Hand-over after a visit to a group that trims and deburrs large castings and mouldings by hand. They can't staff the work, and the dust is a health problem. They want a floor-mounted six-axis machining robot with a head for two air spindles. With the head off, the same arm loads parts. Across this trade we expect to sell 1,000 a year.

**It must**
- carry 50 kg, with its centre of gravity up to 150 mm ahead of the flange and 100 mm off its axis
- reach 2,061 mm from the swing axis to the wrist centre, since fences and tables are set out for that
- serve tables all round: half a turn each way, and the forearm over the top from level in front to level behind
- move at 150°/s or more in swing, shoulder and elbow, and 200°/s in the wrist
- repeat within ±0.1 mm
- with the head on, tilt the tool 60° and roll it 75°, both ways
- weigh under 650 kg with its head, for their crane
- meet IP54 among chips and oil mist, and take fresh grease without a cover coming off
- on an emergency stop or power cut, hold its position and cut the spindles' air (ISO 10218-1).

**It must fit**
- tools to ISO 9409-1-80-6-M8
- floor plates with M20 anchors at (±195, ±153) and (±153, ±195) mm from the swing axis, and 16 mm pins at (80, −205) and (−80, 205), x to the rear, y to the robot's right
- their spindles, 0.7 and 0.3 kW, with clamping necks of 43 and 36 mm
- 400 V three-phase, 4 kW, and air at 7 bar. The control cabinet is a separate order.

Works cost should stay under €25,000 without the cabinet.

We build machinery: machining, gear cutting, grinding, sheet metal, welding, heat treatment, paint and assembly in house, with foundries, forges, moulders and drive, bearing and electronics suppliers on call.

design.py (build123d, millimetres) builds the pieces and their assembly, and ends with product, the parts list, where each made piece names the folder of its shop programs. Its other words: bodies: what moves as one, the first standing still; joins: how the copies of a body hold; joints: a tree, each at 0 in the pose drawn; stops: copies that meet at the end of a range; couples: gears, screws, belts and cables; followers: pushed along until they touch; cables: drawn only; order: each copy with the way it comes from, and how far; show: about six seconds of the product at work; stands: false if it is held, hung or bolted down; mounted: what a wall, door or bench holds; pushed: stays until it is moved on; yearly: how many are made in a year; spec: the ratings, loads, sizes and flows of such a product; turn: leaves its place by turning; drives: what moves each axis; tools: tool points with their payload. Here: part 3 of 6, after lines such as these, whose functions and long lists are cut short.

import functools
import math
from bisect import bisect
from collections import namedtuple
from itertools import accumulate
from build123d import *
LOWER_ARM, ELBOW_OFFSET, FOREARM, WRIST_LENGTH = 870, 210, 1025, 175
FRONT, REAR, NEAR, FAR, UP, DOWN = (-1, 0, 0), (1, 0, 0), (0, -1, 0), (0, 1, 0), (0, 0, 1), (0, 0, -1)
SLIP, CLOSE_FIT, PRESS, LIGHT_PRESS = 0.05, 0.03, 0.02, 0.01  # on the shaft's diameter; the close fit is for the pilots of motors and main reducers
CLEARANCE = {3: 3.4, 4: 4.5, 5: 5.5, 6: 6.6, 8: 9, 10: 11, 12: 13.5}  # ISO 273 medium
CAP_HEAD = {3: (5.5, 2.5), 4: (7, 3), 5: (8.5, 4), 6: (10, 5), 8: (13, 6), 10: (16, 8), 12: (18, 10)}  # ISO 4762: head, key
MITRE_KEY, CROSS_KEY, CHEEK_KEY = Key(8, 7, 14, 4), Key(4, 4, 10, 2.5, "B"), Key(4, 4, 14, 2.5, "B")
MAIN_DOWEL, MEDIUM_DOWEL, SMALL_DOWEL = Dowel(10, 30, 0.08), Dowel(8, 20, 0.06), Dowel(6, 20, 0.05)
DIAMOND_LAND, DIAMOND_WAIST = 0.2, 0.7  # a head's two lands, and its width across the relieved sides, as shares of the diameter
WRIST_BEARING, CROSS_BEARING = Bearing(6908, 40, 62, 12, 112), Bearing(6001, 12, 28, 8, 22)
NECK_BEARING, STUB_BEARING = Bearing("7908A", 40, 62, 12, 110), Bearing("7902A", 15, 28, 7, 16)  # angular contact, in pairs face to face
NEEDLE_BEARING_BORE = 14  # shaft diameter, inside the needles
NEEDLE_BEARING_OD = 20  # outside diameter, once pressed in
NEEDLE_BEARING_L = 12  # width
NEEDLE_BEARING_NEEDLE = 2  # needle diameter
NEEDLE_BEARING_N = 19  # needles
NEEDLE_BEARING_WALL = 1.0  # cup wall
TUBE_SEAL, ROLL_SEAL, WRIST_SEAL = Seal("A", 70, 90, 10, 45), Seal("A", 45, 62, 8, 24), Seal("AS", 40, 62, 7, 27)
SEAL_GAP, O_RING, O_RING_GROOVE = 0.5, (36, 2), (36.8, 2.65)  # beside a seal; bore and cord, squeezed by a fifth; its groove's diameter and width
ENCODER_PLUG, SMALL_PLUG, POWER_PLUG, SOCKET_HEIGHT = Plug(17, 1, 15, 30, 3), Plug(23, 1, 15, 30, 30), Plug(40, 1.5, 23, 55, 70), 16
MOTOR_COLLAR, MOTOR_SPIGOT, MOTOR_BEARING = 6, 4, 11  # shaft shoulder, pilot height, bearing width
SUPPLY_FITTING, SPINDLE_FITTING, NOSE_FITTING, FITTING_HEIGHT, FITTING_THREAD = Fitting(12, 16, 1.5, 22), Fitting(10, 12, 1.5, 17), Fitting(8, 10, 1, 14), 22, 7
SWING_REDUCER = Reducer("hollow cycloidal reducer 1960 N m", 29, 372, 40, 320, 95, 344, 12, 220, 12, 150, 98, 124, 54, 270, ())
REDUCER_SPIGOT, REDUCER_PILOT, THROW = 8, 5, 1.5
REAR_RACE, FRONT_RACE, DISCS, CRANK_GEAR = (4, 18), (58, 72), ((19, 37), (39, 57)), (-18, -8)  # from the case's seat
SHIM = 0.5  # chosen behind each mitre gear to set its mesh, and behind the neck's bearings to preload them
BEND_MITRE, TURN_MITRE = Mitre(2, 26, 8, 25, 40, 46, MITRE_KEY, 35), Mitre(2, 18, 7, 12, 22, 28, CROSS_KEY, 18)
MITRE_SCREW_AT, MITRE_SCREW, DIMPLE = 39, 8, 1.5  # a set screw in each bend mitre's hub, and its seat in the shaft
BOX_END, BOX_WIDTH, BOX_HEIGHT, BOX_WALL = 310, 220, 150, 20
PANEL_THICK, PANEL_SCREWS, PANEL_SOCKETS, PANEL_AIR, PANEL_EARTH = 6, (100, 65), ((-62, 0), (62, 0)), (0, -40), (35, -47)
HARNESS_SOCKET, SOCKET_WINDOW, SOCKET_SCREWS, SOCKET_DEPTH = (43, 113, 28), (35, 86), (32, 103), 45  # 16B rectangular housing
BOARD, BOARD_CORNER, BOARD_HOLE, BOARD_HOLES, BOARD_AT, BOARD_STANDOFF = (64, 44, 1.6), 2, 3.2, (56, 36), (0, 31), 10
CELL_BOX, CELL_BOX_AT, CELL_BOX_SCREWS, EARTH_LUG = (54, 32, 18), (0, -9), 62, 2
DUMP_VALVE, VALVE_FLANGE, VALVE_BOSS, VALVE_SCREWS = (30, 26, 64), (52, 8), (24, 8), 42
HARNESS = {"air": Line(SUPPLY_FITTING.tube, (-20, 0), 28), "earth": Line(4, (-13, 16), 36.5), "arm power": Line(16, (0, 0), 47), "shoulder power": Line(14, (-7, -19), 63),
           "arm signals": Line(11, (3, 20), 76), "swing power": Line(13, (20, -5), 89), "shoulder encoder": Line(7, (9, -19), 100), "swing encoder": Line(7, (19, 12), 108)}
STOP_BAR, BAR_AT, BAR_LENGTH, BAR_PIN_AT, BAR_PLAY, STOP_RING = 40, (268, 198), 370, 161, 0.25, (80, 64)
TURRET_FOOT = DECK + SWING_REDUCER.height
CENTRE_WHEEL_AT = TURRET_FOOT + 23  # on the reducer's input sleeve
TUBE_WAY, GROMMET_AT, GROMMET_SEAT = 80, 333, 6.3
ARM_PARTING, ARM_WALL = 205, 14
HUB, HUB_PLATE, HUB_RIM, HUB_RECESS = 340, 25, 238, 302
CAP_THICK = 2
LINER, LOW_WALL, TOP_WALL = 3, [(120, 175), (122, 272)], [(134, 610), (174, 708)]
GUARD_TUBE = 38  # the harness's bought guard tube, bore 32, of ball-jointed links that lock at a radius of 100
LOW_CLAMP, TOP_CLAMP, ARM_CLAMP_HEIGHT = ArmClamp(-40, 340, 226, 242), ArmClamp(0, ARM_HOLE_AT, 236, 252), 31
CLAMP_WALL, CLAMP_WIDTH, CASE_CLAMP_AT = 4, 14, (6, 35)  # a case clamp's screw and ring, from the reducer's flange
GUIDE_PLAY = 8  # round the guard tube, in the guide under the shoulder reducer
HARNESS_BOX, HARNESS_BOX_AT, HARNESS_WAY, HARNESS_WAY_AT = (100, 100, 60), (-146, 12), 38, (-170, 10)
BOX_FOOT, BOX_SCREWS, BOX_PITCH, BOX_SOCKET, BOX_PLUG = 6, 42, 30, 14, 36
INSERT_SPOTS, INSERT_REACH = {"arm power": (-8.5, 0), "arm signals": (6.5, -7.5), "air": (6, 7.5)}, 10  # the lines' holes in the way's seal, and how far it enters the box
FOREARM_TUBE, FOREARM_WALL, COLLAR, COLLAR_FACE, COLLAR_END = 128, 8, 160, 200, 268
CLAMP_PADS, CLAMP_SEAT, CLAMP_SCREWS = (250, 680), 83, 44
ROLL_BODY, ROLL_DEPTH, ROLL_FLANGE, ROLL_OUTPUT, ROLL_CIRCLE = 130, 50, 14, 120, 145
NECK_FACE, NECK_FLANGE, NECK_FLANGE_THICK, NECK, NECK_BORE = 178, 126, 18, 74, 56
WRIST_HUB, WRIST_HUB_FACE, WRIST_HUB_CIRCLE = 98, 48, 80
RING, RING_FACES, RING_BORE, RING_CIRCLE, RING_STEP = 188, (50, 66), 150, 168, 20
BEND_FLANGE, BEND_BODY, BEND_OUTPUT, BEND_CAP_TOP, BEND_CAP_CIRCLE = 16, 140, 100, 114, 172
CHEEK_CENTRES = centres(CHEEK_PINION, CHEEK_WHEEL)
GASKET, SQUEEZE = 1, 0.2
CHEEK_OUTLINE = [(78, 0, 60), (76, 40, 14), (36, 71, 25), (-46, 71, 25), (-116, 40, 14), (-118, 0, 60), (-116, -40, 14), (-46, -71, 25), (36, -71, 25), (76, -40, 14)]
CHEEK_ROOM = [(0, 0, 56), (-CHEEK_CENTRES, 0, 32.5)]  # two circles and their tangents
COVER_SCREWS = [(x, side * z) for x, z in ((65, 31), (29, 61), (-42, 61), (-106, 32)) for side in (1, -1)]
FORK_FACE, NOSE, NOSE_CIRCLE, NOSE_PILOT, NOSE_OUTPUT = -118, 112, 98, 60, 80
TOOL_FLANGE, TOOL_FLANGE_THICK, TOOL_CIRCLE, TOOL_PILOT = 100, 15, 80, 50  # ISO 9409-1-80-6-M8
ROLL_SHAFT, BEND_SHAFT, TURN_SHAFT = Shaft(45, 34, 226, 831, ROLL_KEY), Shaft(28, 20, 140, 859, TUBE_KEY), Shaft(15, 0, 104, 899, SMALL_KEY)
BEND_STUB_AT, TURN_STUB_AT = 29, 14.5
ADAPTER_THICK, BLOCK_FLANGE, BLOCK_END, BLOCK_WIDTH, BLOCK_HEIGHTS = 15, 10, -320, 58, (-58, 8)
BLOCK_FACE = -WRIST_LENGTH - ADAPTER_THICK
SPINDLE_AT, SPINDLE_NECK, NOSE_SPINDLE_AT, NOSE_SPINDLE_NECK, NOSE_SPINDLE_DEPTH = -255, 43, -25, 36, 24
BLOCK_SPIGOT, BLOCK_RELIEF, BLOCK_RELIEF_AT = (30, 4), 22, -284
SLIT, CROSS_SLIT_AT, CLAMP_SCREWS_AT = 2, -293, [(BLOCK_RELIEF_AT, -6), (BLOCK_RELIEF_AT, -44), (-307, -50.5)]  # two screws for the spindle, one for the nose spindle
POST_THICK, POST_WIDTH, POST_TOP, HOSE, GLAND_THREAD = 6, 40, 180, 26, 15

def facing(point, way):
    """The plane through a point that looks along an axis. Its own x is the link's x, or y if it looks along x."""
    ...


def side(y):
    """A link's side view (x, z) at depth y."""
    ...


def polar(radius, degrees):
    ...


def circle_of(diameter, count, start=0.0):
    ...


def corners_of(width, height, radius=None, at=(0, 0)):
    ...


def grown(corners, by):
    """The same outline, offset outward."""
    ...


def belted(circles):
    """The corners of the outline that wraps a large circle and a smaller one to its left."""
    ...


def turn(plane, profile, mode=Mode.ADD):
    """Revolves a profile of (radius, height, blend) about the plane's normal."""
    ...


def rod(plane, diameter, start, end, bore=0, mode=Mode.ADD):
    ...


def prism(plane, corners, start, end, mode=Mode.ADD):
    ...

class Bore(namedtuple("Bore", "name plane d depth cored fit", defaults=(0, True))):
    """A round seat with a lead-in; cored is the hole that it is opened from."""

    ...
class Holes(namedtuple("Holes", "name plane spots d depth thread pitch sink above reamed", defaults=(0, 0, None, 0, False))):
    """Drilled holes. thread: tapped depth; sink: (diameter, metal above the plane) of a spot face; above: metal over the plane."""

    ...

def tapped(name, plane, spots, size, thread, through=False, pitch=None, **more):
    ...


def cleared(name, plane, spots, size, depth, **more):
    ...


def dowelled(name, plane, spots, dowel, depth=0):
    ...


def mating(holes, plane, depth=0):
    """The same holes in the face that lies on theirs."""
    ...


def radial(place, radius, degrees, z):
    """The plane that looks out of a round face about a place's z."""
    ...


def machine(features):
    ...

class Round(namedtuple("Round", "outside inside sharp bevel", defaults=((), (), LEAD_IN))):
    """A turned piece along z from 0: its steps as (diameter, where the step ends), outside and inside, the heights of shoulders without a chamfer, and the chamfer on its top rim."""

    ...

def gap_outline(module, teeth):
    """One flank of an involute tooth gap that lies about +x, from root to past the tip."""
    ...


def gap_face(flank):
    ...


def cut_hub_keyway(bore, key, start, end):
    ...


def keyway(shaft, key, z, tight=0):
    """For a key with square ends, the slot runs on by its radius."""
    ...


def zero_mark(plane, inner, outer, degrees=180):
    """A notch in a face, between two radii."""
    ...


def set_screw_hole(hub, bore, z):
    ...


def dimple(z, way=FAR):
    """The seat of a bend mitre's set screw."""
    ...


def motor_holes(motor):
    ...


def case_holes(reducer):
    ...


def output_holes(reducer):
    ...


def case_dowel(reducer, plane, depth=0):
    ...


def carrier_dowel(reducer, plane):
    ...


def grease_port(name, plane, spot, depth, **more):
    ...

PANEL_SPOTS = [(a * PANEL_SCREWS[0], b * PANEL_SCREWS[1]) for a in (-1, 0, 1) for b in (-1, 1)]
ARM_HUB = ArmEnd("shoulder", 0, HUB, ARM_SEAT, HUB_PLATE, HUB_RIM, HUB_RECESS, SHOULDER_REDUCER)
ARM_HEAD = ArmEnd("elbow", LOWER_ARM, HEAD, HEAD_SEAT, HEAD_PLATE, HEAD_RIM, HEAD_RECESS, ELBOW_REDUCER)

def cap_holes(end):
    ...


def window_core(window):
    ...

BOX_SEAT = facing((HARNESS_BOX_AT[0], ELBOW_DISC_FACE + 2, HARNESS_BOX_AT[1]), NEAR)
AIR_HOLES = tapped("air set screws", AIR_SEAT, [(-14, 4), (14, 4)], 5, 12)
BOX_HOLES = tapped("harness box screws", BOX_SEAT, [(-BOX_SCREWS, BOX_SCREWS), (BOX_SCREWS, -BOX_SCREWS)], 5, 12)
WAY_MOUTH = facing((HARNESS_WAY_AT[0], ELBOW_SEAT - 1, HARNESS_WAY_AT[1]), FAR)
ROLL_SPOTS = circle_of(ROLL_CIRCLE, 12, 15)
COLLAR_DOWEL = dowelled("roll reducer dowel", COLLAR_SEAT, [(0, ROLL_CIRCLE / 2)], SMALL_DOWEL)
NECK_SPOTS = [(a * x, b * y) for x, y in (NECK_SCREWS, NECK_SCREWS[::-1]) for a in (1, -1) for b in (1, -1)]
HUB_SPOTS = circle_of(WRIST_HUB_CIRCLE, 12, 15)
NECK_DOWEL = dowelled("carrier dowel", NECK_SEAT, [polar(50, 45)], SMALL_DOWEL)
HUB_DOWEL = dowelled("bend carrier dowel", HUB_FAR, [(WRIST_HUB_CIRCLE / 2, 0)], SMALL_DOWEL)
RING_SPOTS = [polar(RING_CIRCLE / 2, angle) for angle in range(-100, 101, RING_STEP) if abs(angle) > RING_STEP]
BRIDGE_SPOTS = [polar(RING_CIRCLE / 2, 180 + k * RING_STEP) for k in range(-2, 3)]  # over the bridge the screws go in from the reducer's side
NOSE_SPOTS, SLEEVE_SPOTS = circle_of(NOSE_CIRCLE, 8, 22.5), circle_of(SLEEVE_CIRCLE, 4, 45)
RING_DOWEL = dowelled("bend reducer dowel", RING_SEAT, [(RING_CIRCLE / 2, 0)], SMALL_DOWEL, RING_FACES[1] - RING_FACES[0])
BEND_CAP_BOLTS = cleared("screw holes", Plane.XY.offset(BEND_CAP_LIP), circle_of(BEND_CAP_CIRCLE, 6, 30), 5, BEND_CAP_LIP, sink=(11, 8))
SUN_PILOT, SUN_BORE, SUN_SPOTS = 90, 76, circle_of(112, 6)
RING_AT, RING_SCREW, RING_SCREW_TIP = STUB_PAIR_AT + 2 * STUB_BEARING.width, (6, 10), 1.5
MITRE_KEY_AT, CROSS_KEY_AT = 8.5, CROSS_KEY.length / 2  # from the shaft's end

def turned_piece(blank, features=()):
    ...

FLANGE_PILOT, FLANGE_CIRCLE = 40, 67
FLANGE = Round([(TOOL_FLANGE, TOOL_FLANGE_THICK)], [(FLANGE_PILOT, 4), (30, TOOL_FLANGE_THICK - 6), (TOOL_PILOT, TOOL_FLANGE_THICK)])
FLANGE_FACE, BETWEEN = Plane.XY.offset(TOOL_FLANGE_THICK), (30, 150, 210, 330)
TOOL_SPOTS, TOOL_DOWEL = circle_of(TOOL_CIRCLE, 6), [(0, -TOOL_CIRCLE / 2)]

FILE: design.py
FLANGE_BOLTS = cleared("carrier screws", FLANGE_FACE.offset(-8.5), [polar(FLANGE_CIRCLE / 2, angle) for angle in BETWEEN], 8, TOOL_FLANGE_THICK - 8.5, sink=(14, 8.5))
CARRIER_DOWEL, BLOCK_DOWEL = [(0, FLANGE_CIRCLE / 2)], [(0, TOOL_CIRCLE / 2)]
FLANGE_CUTS = [FLANGE_BOLTS, tapped("tool screws", FLANGE_FACE, TOOL_SPOTS, 8, TOOL_FLANGE_THICK, True), dowelled("tool dowel", FLANGE_FACE, TOOL_DOWEL, MEDIUM_DOWEL, TOOL_FLANGE_THICK),
               dowelled("carrier dowel", FLANGE_FACE, CARRIER_DOWEL, SMALL_DOWEL, TOOL_FLANGE_THICK), zero_mark(facing((0, 0, 0), DOWN), 42, 56, -90)]
ADAPTER_SPIGOT = 5
ADAPTER = Round([(TOOL_PILOT - SLIP, ADAPTER_SPIGOT), (TOOL_FLANGE, ADAPTER_SPIGOT + ADAPTER_THICK)], [(BLOCK_SPIGOT[0], ADAPTER_SPIGOT + ADAPTER_THICK)])
ADAPTER_FACE, BLOCK_SPOTS = Plane.XY.offset(ADAPTER.length), [polar(TOOL_CIRCLE / 2, angle) for angle in BETWEEN]
ADAPTER_BOLTS = cleared("flange screws", ADAPTER_FACE.offset(-8.5), TOOL_SPOTS, 8, ADAPTER_THICK - 8.5, sink=(14, 8.5))
ADAPTER_CUTS = [ADAPTER_BOLTS, tapped("block screws", ADAPTER_FACE, BLOCK_SPOTS, 6, ADAPTER_THICK, True), dowelled("dowels", ADAPTER_FACE, TOOL_DOWEL + BLOCK_DOWEL, MEDIUM_DOWEL, ADAPTER_THICK)]


def make_tool_flange():
    return turned_piece(FLANGE, FLANGE_CUTS)


def make_head_adapter():
    return turned_piece(ADAPTER, ADAPTER_CUTS)


BLOCK_EARS, BLOCK_EAR_TOP, BLOCK_NECK = 88, 30, BLOCK_FACE - BLOCK_FLANGE
BLOCK_PLAN = [(BLOCK_FACE, BLOCK_EARS / 2, 0), (BLOCK_NECK, BLOCK_EARS / 2, 0), (BLOCK_NECK, BLOCK_WIDTH / 2, 0), (BLOCK_END, BLOCK_WIDTH / 2, 5)]
BLOCK_SEAT = facing((BLOCK_FACE, 0, 0), REAR)
BLOCK_BOLTS = cleared("adapter screws", BLOCK_SEAT, BLOCK_SPOTS, 6, BLOCK_FLANGE)
BLOCK_DOWEL_HOLE = mating(dowelled("dowel", ADAPTER_FACE, BLOCK_DOWEL, MEDIUM_DOWEL), BLOCK_SEAT)

SPINDLE_BORE = Bore("spindle seat", facing((SPINDLE_AT, 0, BLOCK_HEIGHTS[1]), UP), SPINDLE_NECK, BLOCK_HEIGHTS[1] - BLOCK_HEIGHTS[0])
NOSE_BORE = Bore("nose spindle seat", facing((BLOCK_END, 0, NOSE_SPINDLE_AT), FRONT), NOSE_SPINDLE_NECK, CROSS_SLIT_AT + SLIT / 2 - BLOCK_END)
JAW_RELIEF = Holes("jaw relief", facing((BLOCK_RELIEF_AT, 0, BLOCK_HEIGHTS[1]), UP), [(0, 0)], BLOCK_RELIEF, SPINDLE_BORE.depth)
CLAMP_BOLTS = cleared("clamp screws", side(-BLOCK_WIDTH / 2 + 7), CLAMP_SCREWS_AT, 6, BLOCK_WIDTH / 2 - 7, sink=(11, 7))
CLAMP_THREADS = tapped("clamp threads", facing((0, BLOCK_WIDTH / 2, 0), FAR), [(x, -z) for x, z in CLAMP_SCREWS_AT], 6, BLOCK_WIDTH / 2, True)


def make_spindle_block():
    low, high = BLOCK_HEIGHTS
    with BuildPart() as block:
        prism(Plane.XY, BLOCK_PLAN + [(x, -y, r) for x, y, r in BLOCK_PLAN[::-1]], low, BLOCK_EAR_TOP)
        prism(Plane.XY, corners_of(200, 100, at=(BLOCK_NECK - 100, 0)), high, BLOCK_EAR_TOP, Mode.SUBTRACT)
        rod(BLOCK_SEAT, BLOCK_SPIGOT[0] - CLOSE_FIT, 0, BLOCK_SPIGOT[1])
        machine([SPINDLE_BORE, NOSE_BORE, JAW_RELIEF, BLOCK_BOLTS, BLOCK_DOWEL_HOLE, CLAMP_BOLTS, CLAMP_THREADS])
        # a cut across the near half parts the two jaws, and one from below opens the nose
        prism(Plane.XY, corners_of(SLIT, BLOCK_WIDTH, at=(CROSS_SLIT_AT, (SLIT - BLOCK_WIDTH) / 2)), low, high, Mode.SUBTRACT)
        prism(Plane.XY, corners_of(BLOCK_RELIEF_AT - BLOCK_END, SLIT, at=((BLOCK_RELIEF_AT + BLOCK_END) / 2, 0)), low, NOSE_SPINDLE_AT - NOSE_SPINDLE_NECK / 2 + 1, Mode.SUBTRACT)
    return block.part


# ================================================================ flat pieces: an outline, round holes and windows
Flat = namedtuple("Flat", "thick corners holes windows drilled", defaults=((), ()))


def disc_outline(diameter):
    return corners_of(diameter, diameter, diameter / 2)


def arm_cap(end):
    return Flat(CAP_THICK, disc_outline(end.d - 8), [(x, y, CLEARANCE[5]) for x, y in cap_holes(end).spots])


GLAND, PANEL_FACE = 25, Plane.XY.offset(PANEL_THICK)
POST_HALF = [(44, 10, 3), (44, 30, 5), (POST_WIDTH / 2, 56, 20), (POST_WIDTH / 2, POST_TOP - 38, 20), (25, POST_TOP - 20, 20), (25, POST_TOP + 25, 24)]
SOCKET_HOLES = tapped("socket screws", PANEL_FACE, [spot for at in PANEL_SOCKETS for spot in corners_of(*SOCKET_SCREWS, at=at)], 4, PANEL_THICK, True)
STANDOFF_HOLES = tapped("board standoffs", PANEL_FACE, corners_of(*BOARD_HOLES, at=BOARD_AT), 3, PANEL_THICK, True)
CELL_BOX_HOLES = tapped("cell box screws", PANEL_FACE, [(CELL_BOX_AT[0] + way * CELL_BOX_SCREWS / 2, CELL_BOX_AT[1]) for way in (1, -1)], 3, PANEL_THICK, True)
EARTH_HOLE = tapped("earth screw", PANEL_FACE, [PANEL_EARTH], 6, PANEL_THICK, True)
VALVE_BOLTS = cleared("valve screws", PANEL_FACE, [(PANEL_AIR[0] + way * VALVE_SCREWS / 2, PANEL_AIR[1]) for way in (1, -1)], 4, PANEL_THICK)
FLATS = {
    "Shoulder cap": arm_cap(ARM_HUB),
    "Elbow cap": arm_cap(ARM_HEAD),
    "Connector panel": Flat(PANEL_THICK, corners_of(BOX_WIDTH - 2, BOX_HEIGHT - 2, 6), [*((x, y, CLEARANCE[6]) for x, y in PANEL_SPOTS), (*PANEL_AIR, VALVE_BOSS[0] + 0.5)],
                            [corners_of(*SOCKET_WINDOW, 2, at) for at in PANEL_SOCKETS], [SOCKET_HOLES, STANDOFF_HOLES, CELL_BOX_HOLES, EARTH_HOLE, VALVE_BOLTS]),
    "Hose post": Flat(POST_THICK, POST_HALF + [(-x, y, r) for x, y, r in POST_HALF[::-1]],
                      [(x, y, CLEARANCE[6]) for x, y in BLOCK_SPOTS if y > 0] + [(0, POST_TOP, GLAND + 0.5)]),
    "Wrist gasket": Flat(GASKET, grown(CHEEK_OUTLINE, -0.5), [(x, y, CLEARANCE[5]) for x, y in COVER_SCREWS], [belted(CHEEK_ROOM)]),
}


def flat_piece(flat):
    with BuildPart() as sheet:
        prism(Plane.XY, flat.corners, 0, flat.thick)
        for x, y, d in flat.holes:
            with Locations((x, y, flat.thick)):
                Hole(d / 2)
        for window in flat.windows:
            prism(Plane.XY, window, 0, flat.thick, Mode.SUBTRACT)
        machine(flat.drilled)
    return sheet.part


def make_shoulder_cap():
    return flat_piece(FLATS["Shoulder cap"])


def make_elbow_cap():
    return flat_piece(FLATS["Elbow cap"])


def make_connector_panel():
    return flat_piece(FLATS["Connector panel"])


def make_hose_post():
    return flat_piece(FLATS["Hose post"])


def make_wrist_gasket():
    return flat_piece(FLATS["Wrist gasket"])


def make_battery_board():
    return flat_piece(Flat(BOARD[2], corners_of(*BOARD[:2], BOARD_CORNER), [(x, y, BOARD_HOLE) for x, y in corners_of(*BOARD_HOLES)]))


# ================================================================ bought: screws, keys, bearings and fittings
def hexagon(plane, across, start, end, mode=Mode.ADD):
    prism(plane, circle_of(across / math.cos(math.pi / 6), 6), start, end, mode)


@functools.cache
def make_cap_screw(size, length):
    head, key = CAP_HEAD[size]
    with BuildPart() as screw:
        turn(Plane.XY, [(0, -length), (0.42 * size, -length), (size / 2, 0.08 * size - length), (size / 2, 0), (head / 2, 0), (head / 2, 0.9 * size), (head / 2 - 0.1 * size, size), (0, size)])
        hexagon(Plane.XY, key, 0.45 * size, size, Mode.SUBTRACT)
    return screw.part


@functools.cache
def make_set_screw(size, length):
    with BuildPart() as screw:
        turn(Plane.XY, [(0, -length), (0.35 * size, -length), (size / 2, 0.15 * size - length), (size / 2, 0), (0, 0)])
        hexagon(Plane.XY, size / 2, -0.5 * size, 0, Mode.SUBTRACT)
    return screw.part


def make_ring_screw():
    (size, length), flat = RING_SCREW, RING_SCREW_TIP / 2
    with BuildPart() as screw:
        turn(Plane.XY, [(0, -length), (flat, -length), (size / 2, size / 2 - flat - length), (size / 2, 0), (0, 0)])
        hexagon(Plane.XY, size / 2, -0.5 * size, 0, Mode.SUBTRACT)
    return screw.part


def make_circlip(clip):
    inner, across = clip.groove / 2, (clip.gap + clip.wide) / 2
    with BuildPart() as ring:
        with BuildSketch():
            with Locations((0, 0.2 * clip.back)):
                Circle(inner + 0.8 * clip.back)  # off centre: the ring thins toward its lugs
            with Locations((-across, -0.6 * inner), (across, -0.6 * inner)):
                Rectangle(clip.wide, inner + clip.lug, align=(Align.CENTER, Align.MAX))
            Circle(inner + clip.lug, mode=Mode.INTERSECT)
            Circle(inner, mode=Mode.SUBTRACT)
            Rectangle(clip.gap, inner + 2 * clip.lug, align=(Align.CENTER, Align.MAX), mode=Mode.SUBTRACT)
            down = math.sqrt((inner + clip.lug - clip.hole) ** 2 - across**2)
            with Locations((-across, -down), (across, -down)):
                Circle(clip.hole / 2, mode=Mode.SUBTRACT)
        extrude(amount=clip.thick)
    return ring.part


@functools.cache
def make_ring(outside, bore, height):
    with BuildPart() as ring:
        rod(Plane.XY, outside, 0, height, bore)
    return ring.part


@functools.cache
def make_key(key):
    with BuildPart() as bar:
        prism(Plane.XY, corners_of(key.length, key.width, key.width / 2 if key.form == "A" else 0), 0, key.height)
    return bar.part


@functools.cache
def make_dowel(dowel):
    with BuildPart() as pin:
        rod(Plane.XY, dowel.d, 0, dowel.length)
        chamfer(pin.edges().filter_by(GeomType.CIRCLE), 0.1 * dowel.d)
    return pin.part


@functools.cache
def make_diamond_pin(dowel):
    """A round shank to press in, and a head that is relieved along x."""
    shank, head, half, lead = (dowel.d + PRESS) / 2, (dowel.d - dowel.play) / 2, dowel.length / 2, 0.1 * dowel.d
    land, waist = DIAMOND_LAND * dowel.d / 2, DIAMOND_WAIST * dowel.d / 2
    point = math.sqrt(head**2 - land**2) * waist / (waist - land)
    with BuildPart() as pin:
        turn(Plane.XY, [(0, half), (head, half), (head, dowel.length - lead), (head - lead, dowel.length), (0, dowel.length)])
        prism(Plane.XY, [(waist, 0), (0, point), (-waist, 0), (0, -point)], 0, dowel.length, Mode.INTERSECT)
        turn(Plane.XY, [(0, 0), (shank - lead, 0), (shank, lead), (shank, half), (0, half)])
    return pin.part


def raceway(bearing):
    section = (bearing.outside - bearing.bore) / 2
    return bearing.bore / 2 + 0.3 * section, bearing.outside / 2 - 0.3 * section, 0.1 * section, bearing.width / 2


@functools.cache
def make_inner_ring(bearing):
    land, _, groove, mid = raceway(bearing)
    r, w = bearing.bore / 2, bearing.width
    with BuildPart() as ring:
        turn(Plane.XY, [(r, 0), (land, 0), (land, mid - 2 * groove), (land - groove, mid), (land, mid + 2 * groove), (land, w), (r, w)])
    return ring.part


@functools.cache
def make_outer_ring(bearing):
    """The outer ring with the balls and shields."""
    land, rim, groove, mid = raceway(bearing)
    r, w, land = bearing.outside / 2, bearing.width, land + 0.04
    with BuildPart() as ring:
        turn(Plane.XY, [(r, 0), (r, w), (rim, w), (rim, w - 0.4), (land, w - 0.4), (land, mid + 2 * groove), (land - groove, mid), (land, mid - 2 * groove), (land, 0.4), (rim, 0.4), (rim, 0)])
    return ring.part


def make_needle_bearing_cup():
    with BuildPart() as cup:
        Cylinder(NEEDLE_BEARING_OD / 2, NEEDLE_BEARING_L)
        fillet(cup.edges().filter_by(GeomType.CIRCLE), 0.8 * NEEDLE_BEARING_WALL)  # drawn and rolled over
        Cylinder(NEEDLE_BEARING_OD / 2 - NEEDLE_BEARING_WALL, NEEDLE_BEARING_L - 2 * NEEDLE_BEARING_WALL, mode=Mode.SUBTRACT)
        Cylinder(NEEDLE_BEARING_BORE / 2 + 0.2 * NEEDLE_BEARING_NEEDLE, NEEDLE_BEARING_L, mode=Mode.SUBTRACT)  # the lips keep the cage in
    return Pos(0, 0, NEEDLE_BEARING_L / 2) * cup.part


def make_needle_bearing_needles():
    middle, room = (NEEDLE_BEARING_BORE + NEEDLE_BEARING_NEEDLE) / 2, NEEDLE_BEARING_L - 2 * NEEDLE_BEARING_WALL
    with BuildPart() as needles:
        Cylinder(middle + 0.25 * NEEDLE_BEARING_NEEDLE, room - 0.2)  # the cage
        Cylinder(middle - 0.2 * NEEDLE_BEARING_NEEDLE, room, mode=Mode.SUBTRACT)
        with PolarLocations(middle, NEEDLE_BEARING_N):
            Cylinder(NEEDLE_BEARING_NEEDLE / 2 - 0.01, room - 0.4 * NEEDLE_BEARING_NEEDLE - 0.6)
    return Pos(0, 0, NEEDLE_BEARING_L / 2) * needles.part


def make_shaft_seal(seal):
    """Its air side lies on z = 0; its lips are drawn into the shaft that they press on."""
    r, room, w = seal.bore / 2 - 0.2, (seal.outside - seal.bore) / 2 + 0.2, seal.width
    case = [(0.93, 0), (1, 0.1), (1, 0.9), (0.93, 1), (0.76, 1), (0.72, 0.95), (0.72, 0.28)]
    lip = [(0.3, 0.28), (0.25, 0.42), (0.3, 0.56), (0.4, 0.62), (0.36, 0.88), (0.3, 0.95), (0.23, 0.95), (0, 0.72), (0.205, 0.28)]
    dust_lip = [(0.205, 0.18), (0, 0.1), (0, 0.04)] if seal.form == "AS" else []
    with BuildPart() as ring:
        turn(Plane.XY, [*((r + a * room, b * w) for a, b in case), *((r + a * w, b * w) for a, b in [*lip, *dust_lip, (0.22, 0)])])
    return ring.part


def make_o_ring():
    bore, cord = O_RING
    with BuildPart() as ring:
        Torus((bore + cord) / 2, cord / 2)
    return ring.part


def make_tube_seal():
    r, rim, w = TUBE_SEAL.bore / 2 - SLIP / 2, TUBE_SEAL.outside / 2, TUBE_SEAL.width
    with BuildPart() as seal:
        turn(Plane.XY, [(rim, 0), (rim, w), (r + 1.5, w), (r, 3), (r + 1, 1), (r + 3, 1), (r + 3, w - 2), (rim - 2, w - 2), (rim - 2, 0)])
    return seal.part


GREASE_NIPPLE_D = 8  # thread, major diameter
GREASE_NIPPLE_DEEP = 5.5  # length of the thread
GREASE_NIPPLE_AF = 9  # hexagon, across flats
GREASE_NIPPLE_BODY = 3  # height of the hexagon
GREASE_NIPPLE_ANGLE = 0  # the head's lean from the thread's axis
GREASE_NIPPLE_Z = 3  # height at which the head's axis leaves the thread's
GREASE_NIPPLE_OUT = 0  # along the head's axis to its foot
GREASE_NIPPLE_HEAD = 6.5  # diameter of the head's bead, which the coupler grips


def make_grease_nipple_nipple():
    lean = math.radians(GREASE_NIPPLE_ANGLE)
    along = (math.sin(lean), 0, math.cos(lean))
    with BuildPart() as nipple:
        Cylinder(GREASE_NIPPLE_D / 2, GREASE_NIPPLE_DEEP, align=(Align.CENTER, Align.CENTER, Align.MAX))
        chamfer(nipple.edges().group_by(Axis.Z)[0], 0.6)
        with BuildSketch():
            RegularPolygon(GREASE_NIPPLE_AF / 2, 6, major_radius=False, rotation=30)  # a flat faces +x
        extrude(amount=GREASE_NIPPLE_BODY)
        with BuildSketch(Plane(origin=(0, 0, GREASE_NIPPLE_Z), x_dir=(along[2], 0, -along[0]), z_dir=(0, -1, 0))):  # half the head
            f = GREASE_NIPPLE_OUT
            Polygon((0, 0), (3, 0), (3, f), (2.45, f + 1.4), (2.45, f + 2.8), (GREASE_NIPPLE_HEAD / 2, f + 3.8), (GREASE_NIPPLE_HEAD / 2, f + 4.9), (1.6, f + 7.5), (0, f + 7.5), align=None)
        revolve(axis=Axis((0, 0, GREASE_NIPPLE_Z), along))
        with Locations(Plane(origin=(0, 0, GREASE_NIPPLE_Z), x_dir=(along[2], 0, -along[0]), z_dir=along).offset(GREASE_NIPPLE_OUT + 7.5)):
            Cylinder(1, 1, mode=Mode.SUBTRACT)
            with Locations((0, 0, -0.9)):
                Sphere(0.9)  # the ball that closes it
        with Locations((0, 0, -GREASE_NIPPLE_DEEP)):
            Cylinder(1.25, GREASE_NIPPLE_DEEP + GREASE_NIPPLE_Z, align=(Align.CENTER, Align.CENTER, Align.MIN), mode=Mode.SUBTRACT)
    return nipple.part


def make_vent_plug():
    with BuildPart() as plug:
        turn(Plane.XY, [(0, -8), (4, -8), (4, 0), (6, 0), (6, 3, 0.5), (0, 3)])
        hexagon(Plane.XY, 4, -1, 3, Mode.SUBTRACT)
    return plug.part


def make_buffer(buffer):
    r = buffer.d / 2
    with BuildPart() as pad:
        turn(Plane.XY, [(0, buffer.plate), (r, buffer.plate), (r, buffer.height, 5), (0, buffer.height)])
    return pad.part


def make_buffer_plate(buffer):
    with BuildPart() as plate:
        rod(Plane.XY, buffer.d, 0, buffer.plate)
        rod(Plane.XY, buffer.stud, -buffer.reach, 0)
    return plate.part


def make_stop_ring():
    """Drawn 0.45 a side into the bar that it grips."""
    (outside, length), bore = STOP_RING, STOP_BAR / 2 - 0.45
    with BuildPart() as ring:
        turn(Plane.XY, [(bore, 0), (outside / 2, 0, 3), (outside / 2, length, 3), (bore, length)])
    return ring.part


def air_port(name, plane, spot, fitting):
    return tapped(name, plane, [spot], fitting.thread, FITTING_THREAD + 2, True, fitting.pitch)


def make_air_fitting(fitting):
    r, tube, body, top = fitting.thread / 2, fitting.tube / 2, fitting.across / 2, FITTING_HEIGHT
    with BuildPart() as nipple:
        hexagon(Plane.XY, fitting.across, 0, 6)
        turn(Plane.XY, [(0, -FITTING_THREAD), (r, -FITTING_THREAD), (r, 0), (body - 0.5, 0), (body - 0.5, top - 4), (tube + 1.5, top - 4), (tube + 1.5, top - 2), (body, top - 2), (body, top), (0, top)])
        turn(Plane.XY, [(0, -FITTING_THREAD), (tube - 1, -FITTING_THREAD), (tube - 1, 7), (tube + 0.05, 7), (tube + 0.05, top), (0, top)], Mode.SUBTRACT)
    return nipple.part


VALVE_COIL = facing((DUMP_VALVE[0] / 2 + 11, 0, DUMP_VALVE[2] - 16), UP)
VALVE_PORT = air_port("inlet", facing((0, 0, -VALVE_BOSS[1]), DOWN), (0, 0), SUPPLY_FITTING)
VALVE_HOLES = tapped("panel screws", facing((0, 0, 0), DOWN), [(way * VALVE_SCREWS / 2, 0) for way in (1, -1)], 4, VALVE_FLANGE[1], True)


def make_dump_valve():
    """Its flange is screwed to the panel, and its inlet stands through it. Without current it shuts the supply and vents the line."""
    width, depth, length = DUMP_VALVE
    with BuildPart() as valve:
        prism(Plane.XY, corners_of(width, depth, 3), 0, length)
        prism(Plane.XY, corners_of(VALVE_FLANGE[0], depth, 3), 0, VALVE_FLANGE[1])
        rod(Plane.XY, VALVE_BOSS[0], -VALVE_BOSS[1], 0)
        prism(VALVE_COIL, corners_of(24, 22, 3, (-1, 0)), -30, 0)
        machine([VALVE_PORT, VALVE_HOLES])
        rod(Plane.XY, SUPPLY_FITTING.tube + 0.1, length - 15, length, mode=Mode.SUBTRACT)
    return valve.part


def make_lock_nut(across, thread, height):
    with BuildPart() as nut:
        hexagon(Plane.XY, across, 0, height)
        rod(Plane.XY, thread, 0, height, mode=Mode.SUBTRACT)
    return nut.part


LUG_MOUTH = facing((18, 0, 3), REAR)


def make_earth_lug():
    with BuildPart() as lug:
        prism(Plane.XY, [(-6, -6, 6), (6, -6, 3), (12, -2), (12, 2), (6, 6, 3), (-6, 6, 6)], 0, EARTH_LUG)
        rod(LUG_MOUTH, 5.6, -9, 0)
        rod(Plane.XY, 6.4, 0, EARTH_LUG, mode=Mode.SUBTRACT)
    return lug.part


def make_tube_grommet():
    """Split, so that it closes round the cables; drawn 1 a side into the turret's cored hole."""
    with BuildPart() as grommet:
        turn(Plane.XY, [(0, 0), (39.5, 0), (TUBE_WAY / 2 + 1, 2), (TUBE_WAY / 2 + 1, GROMMET_SEAT), (46, GROMMET_SEAT), (46, GROMMET_SEAT + 3, 1.5), (0, GROMMET_SEAT + 3)])
        for d, spot, _ in HARNESS.values():
            rod(facing((*spot, 0), UP), d + 0.6, 0, GROMMET_SEAT + 3, mode=Mode.SUBTRACT)
    return grommet.part


def make_window_liner(window, wall):
    """A rubber strip round a window's edge, between two slanting lines of (y, z)."""
    with BuildPart() as liner:
        add(window_core(window))
        add(window_core(grown(window, -LINER)), mode=Mode.SUBTRACT)
        prism(facing((0, 0, 0), REAR), [*wall, *((y + ARM_WALL + 8, z) for y, z in wall[::-1])], -HUB, HUB, Mode.INTERSECT)
    return liner.part


def clamp_ring(plane, play=0):
    rod(plane, GUARD_TUBE + play + 2 * CLAMP_WALL, -CLAMP_WIDTH / 2, CLAMP_WIDTH / 2)
    rod(plane, GUARD_TUBE + (play or 0.2), -CLAMP_WIDTH / 2, CLAMP_WIDTH / 2, mode=Mode.SUBTRACT)


CASE_CLAMP_RING = facing((CASE_CLAMP_AT[1] - CASE_CLAMP_AT[0], 0, GUARD_TUBE / 2 + CLAMP_WALL + 1), FAR)
ARM_CLAMP_RING, ARM_CLAMP_THREAD = facing((0, 0, ARM_CLAMP_HEIGHT), FAR), tapped("screw", facing((0, 0, 0), DOWN), [(0, 0)], 8, 11, True)


def make_case_clamp(play=0):
    ring = facing(CASE_CLAMP_RING.origin + Vector(play, 0, play) / 2, FAR)
    reach = ring.origin.X
    with BuildPart() as clamp:
        prism(Plane.XY, corners_of(reach + 12, CLAMP_WIDTH, 3, (reach / 2 + 0.5, 0)), 0, CLAMP_WALL)
        clamp_ring(ring, play)
        rod(Plane.XY, CLEARANCE[6], 0, CLAMP_WALL, mode=Mode.SUBTRACT)
    return clamp.part


def make_case_guide():
    """The guard tube slides and tilts in it, and is kept from drifting under the lower arm."""
    return make_case_clamp(GUIDE_PLAY)


def make_arm_clamp():
    with BuildPart() as clamp:
        prism(Plane.XY, corners_of(16, CLAMP_WIDTH, 3), 0, ARM_CLAMP_HEIGHT - GUARD_TUBE / 2)
        clamp_ring(ARM_CLAMP_RING)
        ARM_CLAMP_THREAD.cut()
    return clamp.part


def make_way_grommet():
    """Split, so that it closes round the lines. It seals in the web and in the harness box, and is drawn 0.6 a side into both; its holes grip the lines."""
    r, length = HARNESS_WAY / 2 + 0.6, WAY_MOUTH.origin.Y - BOX_SEAT.origin.Y + INSERT_REACH
    with BuildPart() as grommet:
        turn(Plane.XY, [(0, -length), (r - 1, -length), (r, 2 - length), (r, 0), (r + 4, 0), (r + 4, 3, 1), (0, 3)])
        for name, (x, z) in INSERT_SPOTS.items():
            rod(facing((x, -z, 0), UP), HARNESS[name].d - 0.2, -length, 3, mode=Mode.SUBTRACT)
    return grommet.part


def make_standoff():
    with BuildPart() as standoff:
        hexagon(Plane.XY, 5.5, 0, BOARD_STANDOFF)
        rod(Plane.XY, 3, -PANEL_THICK, 0)
        STANDOFF_THREAD.cut()
    return standoff.part


STANDOFF_THREAD = tapped("board screw", Plane.XY.offset(BOARD_STANDOFF), [(0, 0)], 3, 7, True)


def make_harness_socket():
    width, length, height = HARNESS_SOCKET
    with BuildPart() as socket:
        prism(Plane.XY, corners_of(width, length, 4), 0, 4)
        prism(Plane.XY, corners_of(width, length - 20, 5), 4, height)
        prism(Plane.XY, corners_of(SOCKET_WINDOW[0] - 1, SOCKET_WINDOW[1] - 2, 3), -SOCKET_DEPTH, 0)
        prism(Plane.XY, corners_of(width - 8, length - 28, 2), height - 14, height, Mode.SUBTRACT)
        cleared("screws", Plane.XY.offset(4), corners_of(*SOCKET_SCREWS), 4, 4).cut()
    return socket.part


def make_cell_box():
    with BuildPart() as box:
        prism(Plane.XY, corners_of(CELL_BOX_SCREWS + 9, 12, 4), 0, 2)
        prism(Plane.XY, corners_of(*CELL_BOX[:2], 3), 0, CELL_BOX[2])
        cleared("screws", Plane.XY.offset(2), [(way * CELL_BOX_SCREWS / 2, 0) for way in (1, -1)], 3, 2).cut()
    return box.part


BOX_TOP, BOX_GLAND = Plane.XY.offset(HARNESS_BOX[2]), facing((-HARNESS_BOX[0] / 2, -22, 36), FRONT)
BOX_SOCKETS = {SMALL_PLUG: circle_of(2 * BOX_PITCH, 4), ENCODER_PLUG: corners_of(2 * BOX_PITCH, 2 * BOX_PITCH)}


def box_sockets(plug):
    return [BOX_TOP.offset(BOX_SOCKET).shift_origin((x, y, HARNESS_BOX[2] + BOX_SOCKET)) for x, y in BOX_SOCKETS[plug]]


def make_harness_box():
    """The harness enters through its back and plugs in inside; its inside is undrawn."""
    width, length, height = HARNESS_BOX
    with BuildPart() as box:
        prism(Plane.XY, corners_of(width, length, 8), 0, height)
        fillet(box.faces().sort_by(Axis.Z)[-1].edges(), 1.5)
        for plug in BOX_SOCKETS:
            for socket in box_sockets(plug):
                rod(socket, plug.thread, -BOX_SOCKET, 0)
        rod(BOX_TOP, SUPPLY_FITTING.tube + 6, 0, BOX_SOCKET, SUPPLY_FITTING.tube + 0.1)
        rod(BOX_GLAND, 12, 0, 6, 4.1)
        rod(facing((*(Vector(HARNESS_WAY_AT) - Vector(HARNESS_BOX_AT)),), UP), HARNESS_WAY, 0, height / 2, mode=Mode.SUBTRACT)
        cleared("screws", Plane.XY.offset(BOX_FOOT), BOX_HOLES.spots, 5, BOX_FOOT, sink=(11, height - BOX_FOOT)).cut()
    return box.part


AIR_HEAD, AIR_BOWLS = (58, 36, 28), (-14, 14)
AIR_PORTS = [air_port("outlet", facing((0, AIR_HEAD[1] / 2, AIR_HEAD[2] / 2), FAR), (x, 0), fitting) for x, fitting in zip(AIR_BOWLS, (SPINDLE_FITTING, NOSE_FITTING))]


def make_air_set():
    """Filter and oiler on one head, with a valve for each spindle."""
    with BuildPart() as air:
        prism(Plane.XY, corners_of(*AIR_HEAD[:2], 3), 0, AIR_HEAD[2])
        for x in AIR_BOWLS:
            turn(facing((x, -AIR_HEAD[1] / 2, AIR_HEAD[2] / 2), NEAR), [(0, 0), (12.5, 0), (12.5, 16), (11, 17), (11, 104, 6), (4, 106), (4, 116), (0, 116)])
        rod(facing((AIR_HEAD[0] / 2, 0, AIR_HEAD[2] / 2), REAR), 18, 0, 6, SUPPLY_FITTING.tube + 0.1)
        machine([*AIR_PORTS, cleared("screws", Plane.XY.offset(AIR_HEAD[2]), AIR_HOLES.spots, 5, AIR_HEAD[2])])
    return air.part


AIR_FUSE = 30  # height of its hexagon


def fuse_port(fitting):
    return air_port("outlet", Plane.XY.offset(AIR_FUSE), (0, 0), fitting)


def make_air_fuse(fitting):
    """It sits between an outlet of the air set and its fitting, and shuts when the tube tears. Its piston and spring are left undrawn."""
    with BuildPart() as fuse:
        hexagon(Plane.XY, fitting.across, 0, AIR_FUSE)
        rod(Plane.XY, fitting.thread, -FITTING_THREAD, 0)
        fuse_port(fitting).cut()
        rod(Plane.XY, fitting.tube - 2, -FITTING_THREAD, AIR_FUSE, mode=Mode.SUBTRACT)
    return fuse.part


CLAMP_FOOT, CLAMP_HEIGHT = 4, HOSE / 2 + 5


def make_hose_clamp(play=0.2):
    axis = facing((0, 0, CLAMP_HEIGHT), REAR)
    with BuildPart() as clamp:
        prism(Plane.XY, corners_of(18, CLAMP_SCREWS + 14, 5), 0, CLAMP_FOOT)
        rod(axis, HOSE + 8, -7, 7)
        rod(axis, HOSE + play, -8, 8, mode=Mode.SUBTRACT)
        cleared("screws", Plane.XY.offset(CLAMP_FOOT), [(0, way * CLAMP_SCREWS / 2) for way in (1, -1)], 5, CLAMP_FOOT).cut()
    return clamp.part


def make_hose_guide():
    """The hose slides through it."""
    return make_hose_clamp(3)


def make_hose_gland():
    with BuildPart() as gland:
        hexagon(Plane.XY, 32, 0, 6)
        turn(Plane.XY, [(0, -GLAND_THREAD), (GLAND / 2, -GLAND_THREAD), (GLAND / 2, 0), (16, 0), (16, 26, 2), (0, 26)])
        turn(Plane.XY, [(0, -GLAND_THREAD), (10, -GLAND_THREAD), (10, 8), (HOSE / 2 + 0.2, 8), (HOSE / 2 + 0.2, 26), (0, 26)], Mode.SUBTRACT)
    return gland.part


def make_plug(plug):
    """An angled, keyed motor plug; its cable leaves along +x."""
    r, sleeve, top = plug.thread / 2, 0.42 * plug.thread, plug.height + plug.thread / 2
    with BuildPart() as body:
        turn(Plane.XY, [(r, -10), (r + 2.5, -10), (r + 2.5, 4), (r - 1, 5), (r - 1, top, 0.7 * r), (0, top), (0, 0), (r, 0)])
        turn(facing((0, 0, plug.height), REAR), [(0, 0), (sleeve - 1, 0), (sleeve - 1, plug.reach - 10), (sleeve, plug.reach - 10), (sleeve, plug.reach, 2), (0, plug.reach)])
    return body.part


def make_straight_plug(plug):
    r, end = plug.thread / 2, BOX_PLUG - 10
    with BuildPart() as body:
        turn(Plane.XY, [(r, -10), (r + 2.5, -10), (r + 2.5, 4), (r, 5), (r, end - 8), (r - 2, end - 7), (r - 2, end, 1.5), (0, end), (0, 0), (r, 0)])
    return body.part


# ================================================================ bought: mitre gears
MITRE_SET_SCREW = set_screw_hole(BEND_MITRE.hub, BEND_MITRE.bore, MITRE_SCREW_AT)


@functools.cache
def make_mitre_gear(mitre):
    """Its cone's apex is the origin and one tooth lies on +x. Of each pair, the gear has left-hand spiral teeth and the mate right-hand ones; both are drawn straight."""
    m, r, k = mitre.module, mitre.module * mitre.teeth / 2, math.sqrt(0.5)
    inner = 1 - mitre.width * k / r
    on_back = lambda height, size=1: (size * (r + height * k), size * (r - height * k))
    toe, heel = on_back(-1.25 * m, inner), on_back(-2 * m)
    back_cone = Plane((0, 0, 2 * r), x_dir=(k, 0, -k), z_dir=(k, 0, k))
    gap = (back_cone * gap_face(gap_outline(m, mitre.teeth / k))).outer_wire()
    cutter = Solid.make_loft([scale(gap, size, about=(0, 0, 0)).wire() for size in (0.9 * inner, 1.05)], ruled=True)
    front, back = round(toe[1] + 0.2, 1), mitre.back - SHIM
    with BuildPart() as gear:
        turn(Plane.XY, [(mitre.bore / 2, front), (toe[0] - 0.2, front), on_back(m, inner), on_back(m), heel, (mitre.hub / 2, heel[1]), (mitre.hub / 2, back), (mitre.bore / 2, back)])
        add([Rot(0, 0, (i + 0.5) * 360 / mitre.teeth) * cutter for i in range(mitre.teeth)], mode=Mode.SUBTRACT)
        cut_hub_keyway(mitre.bore, mitre.key, 0, back)
        if mitre is BEND_MITRE:
            MITRE_SET_SCREW.cut()
    return gear.part


def make_shim(mitre):
    return make_ring(mitre.shim, mitre.bore + 0.1, SHIM)


# ================================================================ bought: servo motors (flange on z = 0, shaft along +z, sockets on +x)
def motor_ends(motor):
    """Where the stator, the brake and the encoder end."""
    return list(accumulate((-motor.flange - motor.stator, -motor.brake, -motor.encoder)))


def motor_sockets(motor):
    """The tops of the power and brake socket and of the encoder socket."""
    stator, brake, end = motor_ends(motor)
    return facing((motor.side / 2 + SOCKET_HEIGHT, 0, stator + 24), REAR), facing((0.36 * motor.side + SOCKET_HEIGHT, 0, (brake + end) / 2), REAR)


def motor_bearings_at(motor):
    return -4 - MOTOR_BEARING, motor_ends(motor)[0] + 2


def motor_key_at(motor):
    return MOTOR_COLLAR + 7 + motor.key.length / 2


@functools.cache
def make_stator(motor):
    end = motor_ends(motor)[0]
    octagon = [(x, y, 6) for x, y in circle_of((motor.side - 2) / math.cos(math.pi / 8), 8, 22.5)]
    with BuildPart() as stator:
        prism(Plane.XY, corners_of(motor.side, motor.side), -motor.flange, 0)
        rod(Plane.XY, motor.circle + 2.1 * motor.screw, -motor.flange, 0, mode=Mode.INTERSECT)
        prism(Plane.XY, octagon, end, -motor.flange)
        rod(Plane.XY, motor.pilot - CLOSE_FIT, 0, MOTOR_SPIGOT)
        rod(motor_sockets(motor)[0], motor.plug.thread, -SOCKET_HEIGHT - 2, 0)
        rod(Plane.XY, motor.shaft + 6.1, end, MOTOR_SPIGOT, mode=Mode.SUBTRACT)
        rod(Plane.XY, 0.5 * motor.side + 1, end + 15, -motor.flange - 10, mode=Mode.SUBTRACT)
        for z in motor_bearings_at(motor):
            rod(Plane.XY, 2 * motor.shaft + 8, z, z + MOTOR_BEARING, mode=Mode.SUBTRACT)
        cleared("screws", Plane.XY, motor_holes(motor), motor.screw, motor.flange).cut()
    return stator.part


def make_motor_bearing(motor):
    return make_ring(2 * motor.shaft + 8, motor.shaft + 6, MOTOR_BEARING)


@functools.cache
def make_rotor(motor):
    stator, brake, _ = motor_ends(motor)
    with BuildPart() as rotor:
        rod(Plane.XY, motor.shaft, 0, motor.reach)
        rod(Plane.XY, motor.shaft + 6, brake + 6, MOTOR_COLLAR)
        rod(Plane.XY, 0.5 * motor.side, stator + 15.05, -motor.flange - 10.05)  # magnets
        rod(Plane.XY, 0.6 * motor.side, stator - 9, stator - 3)  # brake disc
        rod(Plane.XY, 8, brake - 12, brake + 6)
        rod(Plane.XY, 0.4 * motor.side, brake - 12, brake - 10)  # code disc
        keyway(motor.shaft, motor.key, motor_key_at(motor)).cut()
    return rotor.part


@functools.cache
def make_brake(motor):
    stator, brake, _ = motor_ends(motor)
    r, disc, hub = 0.47 * motor.side, 0.3 * motor.side + 1, motor.shaft / 2 + 4
    with BuildPart() as magnet:
        turn(Plane.XY, [(r, stator), (r, brake, 4), (5, brake), (5, brake + 5), (hub, brake + 5), (hub, stator - 9.3), (disc, stator - 9.3), (disc, stator)])
    return magnet.part


@functools.cache
def make_encoder(motor):
    _, brake, end = motor_ends(motor)
    r = 0.36 * motor.side
    with BuildPart() as encoder:
        turn(Plane.XY, [(r, brake), (r - 1, end, 8), (0.12 * motor.side, end), (0.11 * motor.side, end - 4, 2), (0, end - 4), (0, brake - 14), (0.2 * motor.side + 2, brake - 14), (0.2 * motor.side + 2, brake)])
        rod(motor_sockets(motor)[1], ENCODER_PLUG.thread, -SOCKET_HEIGHT - 5, 0)
    return encoder.part


# ================================================================ bought: main reducers (case seat on z = 0, output toward +z)
def crank_spots(reducer):
    return circle_of(2 * reducer.crank, 3)


def crank_sizes(reducer):
    """Journal, eccentric with its needle rollers, and spur gear."""
    return round(0.1 * reducer.body), round(0.15 * reducer.body), 2 * reducer.crank - reducer.sun - 1


def posts(reducer, more=0):
    """The three posts that join the carrier's halves."""
    inner, outer = reducer.sun / 2 + 12, reducer.body / 2 - 38
    return [grown([(*polar(r, angle + turn_), 5) for r, turn_ in ((inner, -16), (outer, -20), (outer, 20), (inner, 16))], more) for angle in (60, 180, 300)]


def carrier_holes(reducer):
    return tapped("link screws", Plane.XY.offset(reducer.height), output_holes(reducer), 12, 23, True)


def grease_outlet(reducer):
    """Between the front bearing and the output seal: fresh grease from the motor's side must pass cranks, discs and both bearings to reach it."""
    return grease_port("grease outlet", radial(Location(), reducer.body / 2, -reducer.outlet_at, FRONT_RACE[1] + 2.5), (0, 0), 13)


def clamp_holes(reducer):
    return [tapped("clamp screw", radial(Location(), reducer.body / 2, -angle, reducer.thick + CASE_CLAMP_AT[0]), [(0, 0)], 6, 11, True) for angle in reducer.clamp_at]


def case_threads(reducer):
    return [grease_outlet(reducer), *clamp_holes(reducer)]

@functools.cache
def make_reducer_case(reducer):
    r, flange, end = reducer.body / 2, reducer.flange / 2, reducer.height - 10
    with BuildPart() as case:
        turn(Plane.XY, [(r - 12, -REDUCER_SPIGOT), (r - 0.5, -REDUCER_SPIGOT), (r - CLOSE_FIT / 2, 0.5 - REDUCER_SPIGOT), (r - CLOSE_FIT / 2, 0), (flange, 0),
                        (flange, reducer.thick, 1), (r, reducer.thick), (r, end, 2),
                        (r - 12, end), (r - 12, FRONT_RACE[0]), (r - 22, FRONT_RACE[0]), (r - 22, REAR_RACE[1]), (r - 12, REAR_RACE[1])])
        machine([cleared("link screws", Plane.XY.offset(reducer.thick), case_holes(reducer), 12, reducer.thick), case_dowel(reducer, facing((0, 0, 0), DOWN)), *case_threads(reducer),
                 zero_mark(Plane.XY.offset(end), r - 9, r + 6)])
    return case.part


@functools.cache
def make_reducer_carrier(reducer):
    r, top, hollow = reducer.body / 2, reducer.height, reducer is SWING_REDUCER
    seat, sun = r - 30.04, reducer.sun / 2 + 0.05
    centre = [(reducer.pilot / 2, top), (reducer.pilot / 2, top - REDUCER_PILOT), (SUN_BORE / 2, top - REDUCER_PILOT), (SUN_BORE / 2, FRONT_RACE[0])] if hollow else [
        (reducer.pilot / 2 - SLIP / 2, top), (reducer.pilot / 2 - SLIP / 2, top + REDUCER_PILOT), (0, top + REDUCER_PILOT), (0, FRONT_RACE[0])]
    with BuildPart() as carrier:
        turn(Plane.XY, [(sun, -6), (r - 24, -6), (r - 24, REAR_RACE[0] - 0.04), (seat, REAR_RACE[0] - 0.04), (seat, REAR_RACE[1]), (sun, REAR_RACE[1]), (sun, 10.05), (sun + 3, 10.05), (sun + 3, 3.95), (sun, 3.95)])
        turn(Plane.XY, [(seat, FRONT_RACE[0]), (seat, FRONT_RACE[1] + 0.04), (r - 18, FRONT_RACE[1] + 0.04), (r - 18, top, 1), *centre])
        for post in posts(reducer):
            prism(Plane.XY, post, REAR_RACE[1], FRONT_RACE[0])
        machine([carrier_holes(reducer), carrier_dowel(reducer, Plane.XY.offset(top)), Holes("crank bearings", facing((0, 0, -6), DOWN), crank_spots(reducer), crank_sizes(reducer)[0], FRONT_RACE[1] + 2)])
    return carrier.part


@functools.cache
def make_reducer_disc(reducer):
    """Its lobes are left undrawn."""
    height = DISCS[0][1] - DISCS[0][0]
    with BuildPart() as disc:
        rod(Plane.XY, reducer.body - 44.4 - 2 * THROW, 0, height, reducer.sun + 4)
        Holes("cranks", Plane.XY.offset(height), crank_spots(reducer), crank_sizes(reducer)[1], height).cut()
        for window in posts(reducer, 2 * THROW):
            prism(Plane.XY, window, 0, height, Mode.SUBTRACT)
    return disc.part


@functools.cache
def make_reducer_crank(reducer):
    journal, eccentric, gear = crank_sizes(reducer)
    with BuildPart() as crank:
        rod(Plane.XY, journal, CRANK_GEAR[0], FRONT_RACE[1] - 4)
        rod(Plane.XY, gear, *CRANK_GEAR)
        for way, (start, end) in zip((1, -1), DISCS):
            rod(facing((way * THROW, 0, 0), UP), eccentric, start, end)
    return crank.part


def make_main_bearing(reducer):
    return make_ring(reducer.body - 24, reducer.body - 60, REAR_RACE[1] - REAR_RACE[0])


def make_output_seal(reducer):
    """Its lip is drawn into the carrier that it presses on."""
    rim, land = reducer.body / 2 - 12, reducer.body / 2 - 18
    with BuildPart() as seal:
        turn(Plane.XY, [(rim, 0), (rim, 8), (land + 0.5, 8), (land - 0.8, 4), (land - 0.8, 2), (land + 0.5, 0)])
    return seal.part


SUN_FACE = facing((0, 0, TURRET_FOOT - CENTRE_WHEEL_AT), DOWN)
SUN_HOLES = tapped("wheel screws", SUN_FACE, SUN_SPOTS, 6, 15, True)


def make_swing_sun():
    with BuildPart() as sun:
        rod(Plane.XY, SWING_REDUCER.sun, SUN_FACE.origin.Z, REAR_RACE[1], SUN_BORE)
        rod(Plane.XY, SWING_REDUCER.sun + 6, 4, 10, SUN_BORE)
        rod(SUN_FACE, SUN_PILOT - SLIP, 0, 4, SUN_BORE)
        SUN_HOLES.cut()
    return sun.part


def make_input_gear(reducer, motor, motor_face):
    """The reducer's input gear, keyed for a motor whose face lies so far behind the case's seat."""
    start, end = MOTOR_COLLAR - motor_face, motor.reach - motor_face + 2
    with BuildPart() as gear:
        rod(Plane.XY, reducer.sun, start, end + 10)
        rod(Plane.XY, reducer.sun + 6, 4, 10)
        rod(Plane.XY, motor.shaft, start, end, mode=Mode.SUBTRACT)
        cut_hub_keyway(motor.shaft, motor.key, start, end)
    return gear.part


# ================================================================ bought: wrist reducers (case seat on z = 0, output toward +z)
def lined(radius, start, end, ridge, play=0.0):
    """A running face with the ridge of its bearing, from start to end."""
    mid, half = (start + end) / 2, 5 + play
    way = 1 if end > start else -1
    return [(radius + play, start), (radius + play, mid - way * half), (radius + ridge + play, mid - way * half), (radius + ridge + play, mid + way * half), (radius + play, mid + way * half), (radius + play, end)]


def reducer_ports(outside, inside, angles, z):
    """A grease inlet and an outlet."""
    return [grease_port("grease port", radial(Location(), outside / 2, angle, z), (0, 0), (outside - inside) / 2 + 1) for angle in angles]


ROLL_HEIGHT, ROLL_INPUT, CASE_SEAT = COLLAR_FACE - NECK_FACE, 60, facing((0, 0, 0), DOWN)
ROLL_PORTS = reducer_ports(COLLAR, ROLL_OUTPUT, (0, 180), ROLL_FLANGE / 2)
ROLL_BOLTS = cleared("forearm screws", Plane.XY.offset(ROLL_FLANGE), ROLL_SPOTS, 6, ROLL_FLANGE)
ROLL_HOLES = tapped("wrist screws", Plane.XY.offset(ROLL_HEIGHT), NECK_SPOTS, 8, 15, True)


def make_roll_case():
    with BuildPart() as case:
        turn(Plane.XY, [(ROLL_BODY / 2 - SLIP / 2, -ROLL_DEPTH), (ROLL_BODY / 2 - SLIP / 2, 0), (COLLAR / 2, 0), (COLLAR / 2, ROLL_FLANGE, 1.5), *lined(ROLL_OUTPUT / 2, ROLL_FLANGE, -ROLL_DEPTH, 2, 0.05)])
        machine([ROLL_BOLTS, *ROLL_PORTS, mating(COLLAR_DOWEL, CASE_SEAT), zero_mark(ROLL_BOLTS.plane, ROLL_OUTPUT / 2 + 3, COLLAR / 2 + 6, -90)])
    return case.part


def make_roll_carrier():
    spigot, bore = NECK_BEARING.outside / 2 - SLIP / 2, ROLL_INPUT / 2
    with BuildPart() as carrier:
        turn(Plane.XY, [*lined(ROLL_OUTPUT / 2, -ROLL_DEPTH, ROLL_FLANGE, 2)[:-1], (ROLL_OUTPUT / 2, ROLL_HEIGHT), (spigot, ROLL_HEIGHT), (spigot, ROLL_HEIGHT + 6), (NECK_BORE / 2, ROLL_HEIGHT + 6),
                        (NECK_BORE / 2, ROLL_HEIGHT + 5), (21, ROLL_HEIGHT + 5), (21, 0), *lined(bore, 0, -ROLL_DEPTH, 3, 0.05)])
        machine([ROLL_HOLES, mating(NECK_DOWEL, ROLL_HOLES.plane)])
    return carrier.part


def make_roll_input():
    floor, end = COLLAR_FACE - ROLL_SHAFT.front + 2, -ROLL_DEPTH - 12
    with BuildPart() as sleeve:
        turn(Plane.XY, [(ROLL_INPUT / 2, end), *lined(ROLL_INPUT / 2, -ROLL_DEPTH, 0, 3)[1:-1], (ROLL_INPUT / 2, -1), (17, -1), (17, floor), (ROLL_SHAFT.outside / 2, floor), (ROLL_SHAFT.outside / 2, end)])
        cut_hub_keyway(ROLL_SHAFT.outside, ROLL_SHAFT.key, end, floor)
    return sleeve.part


BEND_HEIGHT, BEND_BACK, BRIDGE_GRIP = RING_FACES[1] - WRIST_HUB_FACE, -30, 9.5
BEND_CASE_HOLES = tapped("fork screws", Plane.XY, RING_SPOTS, 6, BEND_FLANGE - 1, True)
BRIDGE_BOLTS = cleared("bridge screws", facing((0, 0, -BRIDGE_GRIP), DOWN), BRIDGE_SPOTS, 6, BRIDGE_GRIP, sink=(11, BEND_FLANGE - BRIDGE_GRIP))
BEND_CAP_HOLES = tapped("cap screws", facing((0, 0, -BEND_FLANGE), DOWN), BEND_CAP_BOLTS.spots, 5, 12, True)
BEND_BOLTS = cleared("hub screws", facing((0, 0, BEND_BACK), DOWN), HUB_SPOTS, 6, BEND_HEIGHT - BEND_BACK)
BEND_KEY_AT, BEND_PORTS = RING_FACES[1] - BEND_STUB_AT - MITRE_KEY_AT, reducer_ports(RING - 1, BEND_OUTPUT, (120, -120), -BEND_FLANGE / 2)


def make_bend_case():
    spigot = RING_BORE / 2 - SLIP / 2
    with BuildPart() as case:
        turn(Plane.XY, [(BEND_BODY / 2, BEND_BACK - 4, 2), (BEND_BODY / 2, -BEND_FLANGE), (RING / 2 - 0.5, -BEND_FLANGE), (RING / 2 - 0.5, 0), (spigot, 0), (spigot, 8),
                        *lined(BEND_OUTPUT / 2, 8, BEND_BACK - 4, 6, 0.05)])
        machine([BEND_CASE_HOLES, BRIDGE_BOLTS, BEND_CAP_HOLES, *BEND_PORTS, mating(RING_DOWEL, Plane.XY, SMALL_DOWEL.length / 2 + 2)])
    return case.part


def make_bend_carrier():
    spigot = WRIST_BEARING.outside / 2 - SLIP / 2
    with BuildPart() as carrier:
        turn(Plane.XY, [(BEND_OUTPUT / 2, BEND_BACK), *lined(BEND_OUTPUT / 2, BEND_BACK - 4, 8, 6)[1:-1], (BEND_OUTPUT / 2, BEND_HEIGHT), (spigot, BEND_HEIGHT), (spigot, BEND_HEIGHT + 5), (22, BEND_HEIGHT + 5),
                        (22, BEND_HEIGHT), *lined(16, BEND_HEIGHT, BEND_BACK, 5, 0.05)])
        machine([BEND_BOLTS, mating(HUB_DOWEL, Plane.XY.offset(BEND_HEIGHT))])
    return carrier.part


def make_bend_input():
    shoulder, end = RING_FACES[1] - BEND_MITRE.back, RING_FACES[1] - BEND_STUB_AT
    with BuildPart() as shaft:
        turn(Plane.XY, [(0, BEND_BACK), *lined(16, BEND_BACK, BEND_HEIGHT, 5)[:-1], (16, shoulder), ((BEND_MITRE.bore + PRESS) / 2, shoulder), ((BEND_MITRE.bore + PRESS) / 2, end), (0, end)])
        machine([keyway(BEND_MITRE.bore, MITRE_KEY, BEND_KEY_AT), dimple(RING_FACES[1] - MITRE_SCREW_AT, NEAR)])
    return shaft.part


NOSE_HEIGHT = WRIST_LENGTH + FORK_FACE - TOOL_FLANGE_THICK
NOSE_APEX = FORK_FACE + CHEEK_CENTRES
NOSE_BOLTS = cleared("fork screws", Plane.XY.offset(NOSE_HEIGHT - 8), NOSE_SPOTS, 6, NOSE_HEIGHT - 8, sink=(10.6, 6))
NOSE_HOLES = tapped("flange screws", Plane.XY.offset(NOSE_HEIGHT), FLANGE_BOLTS.spots, 8, 16, True)
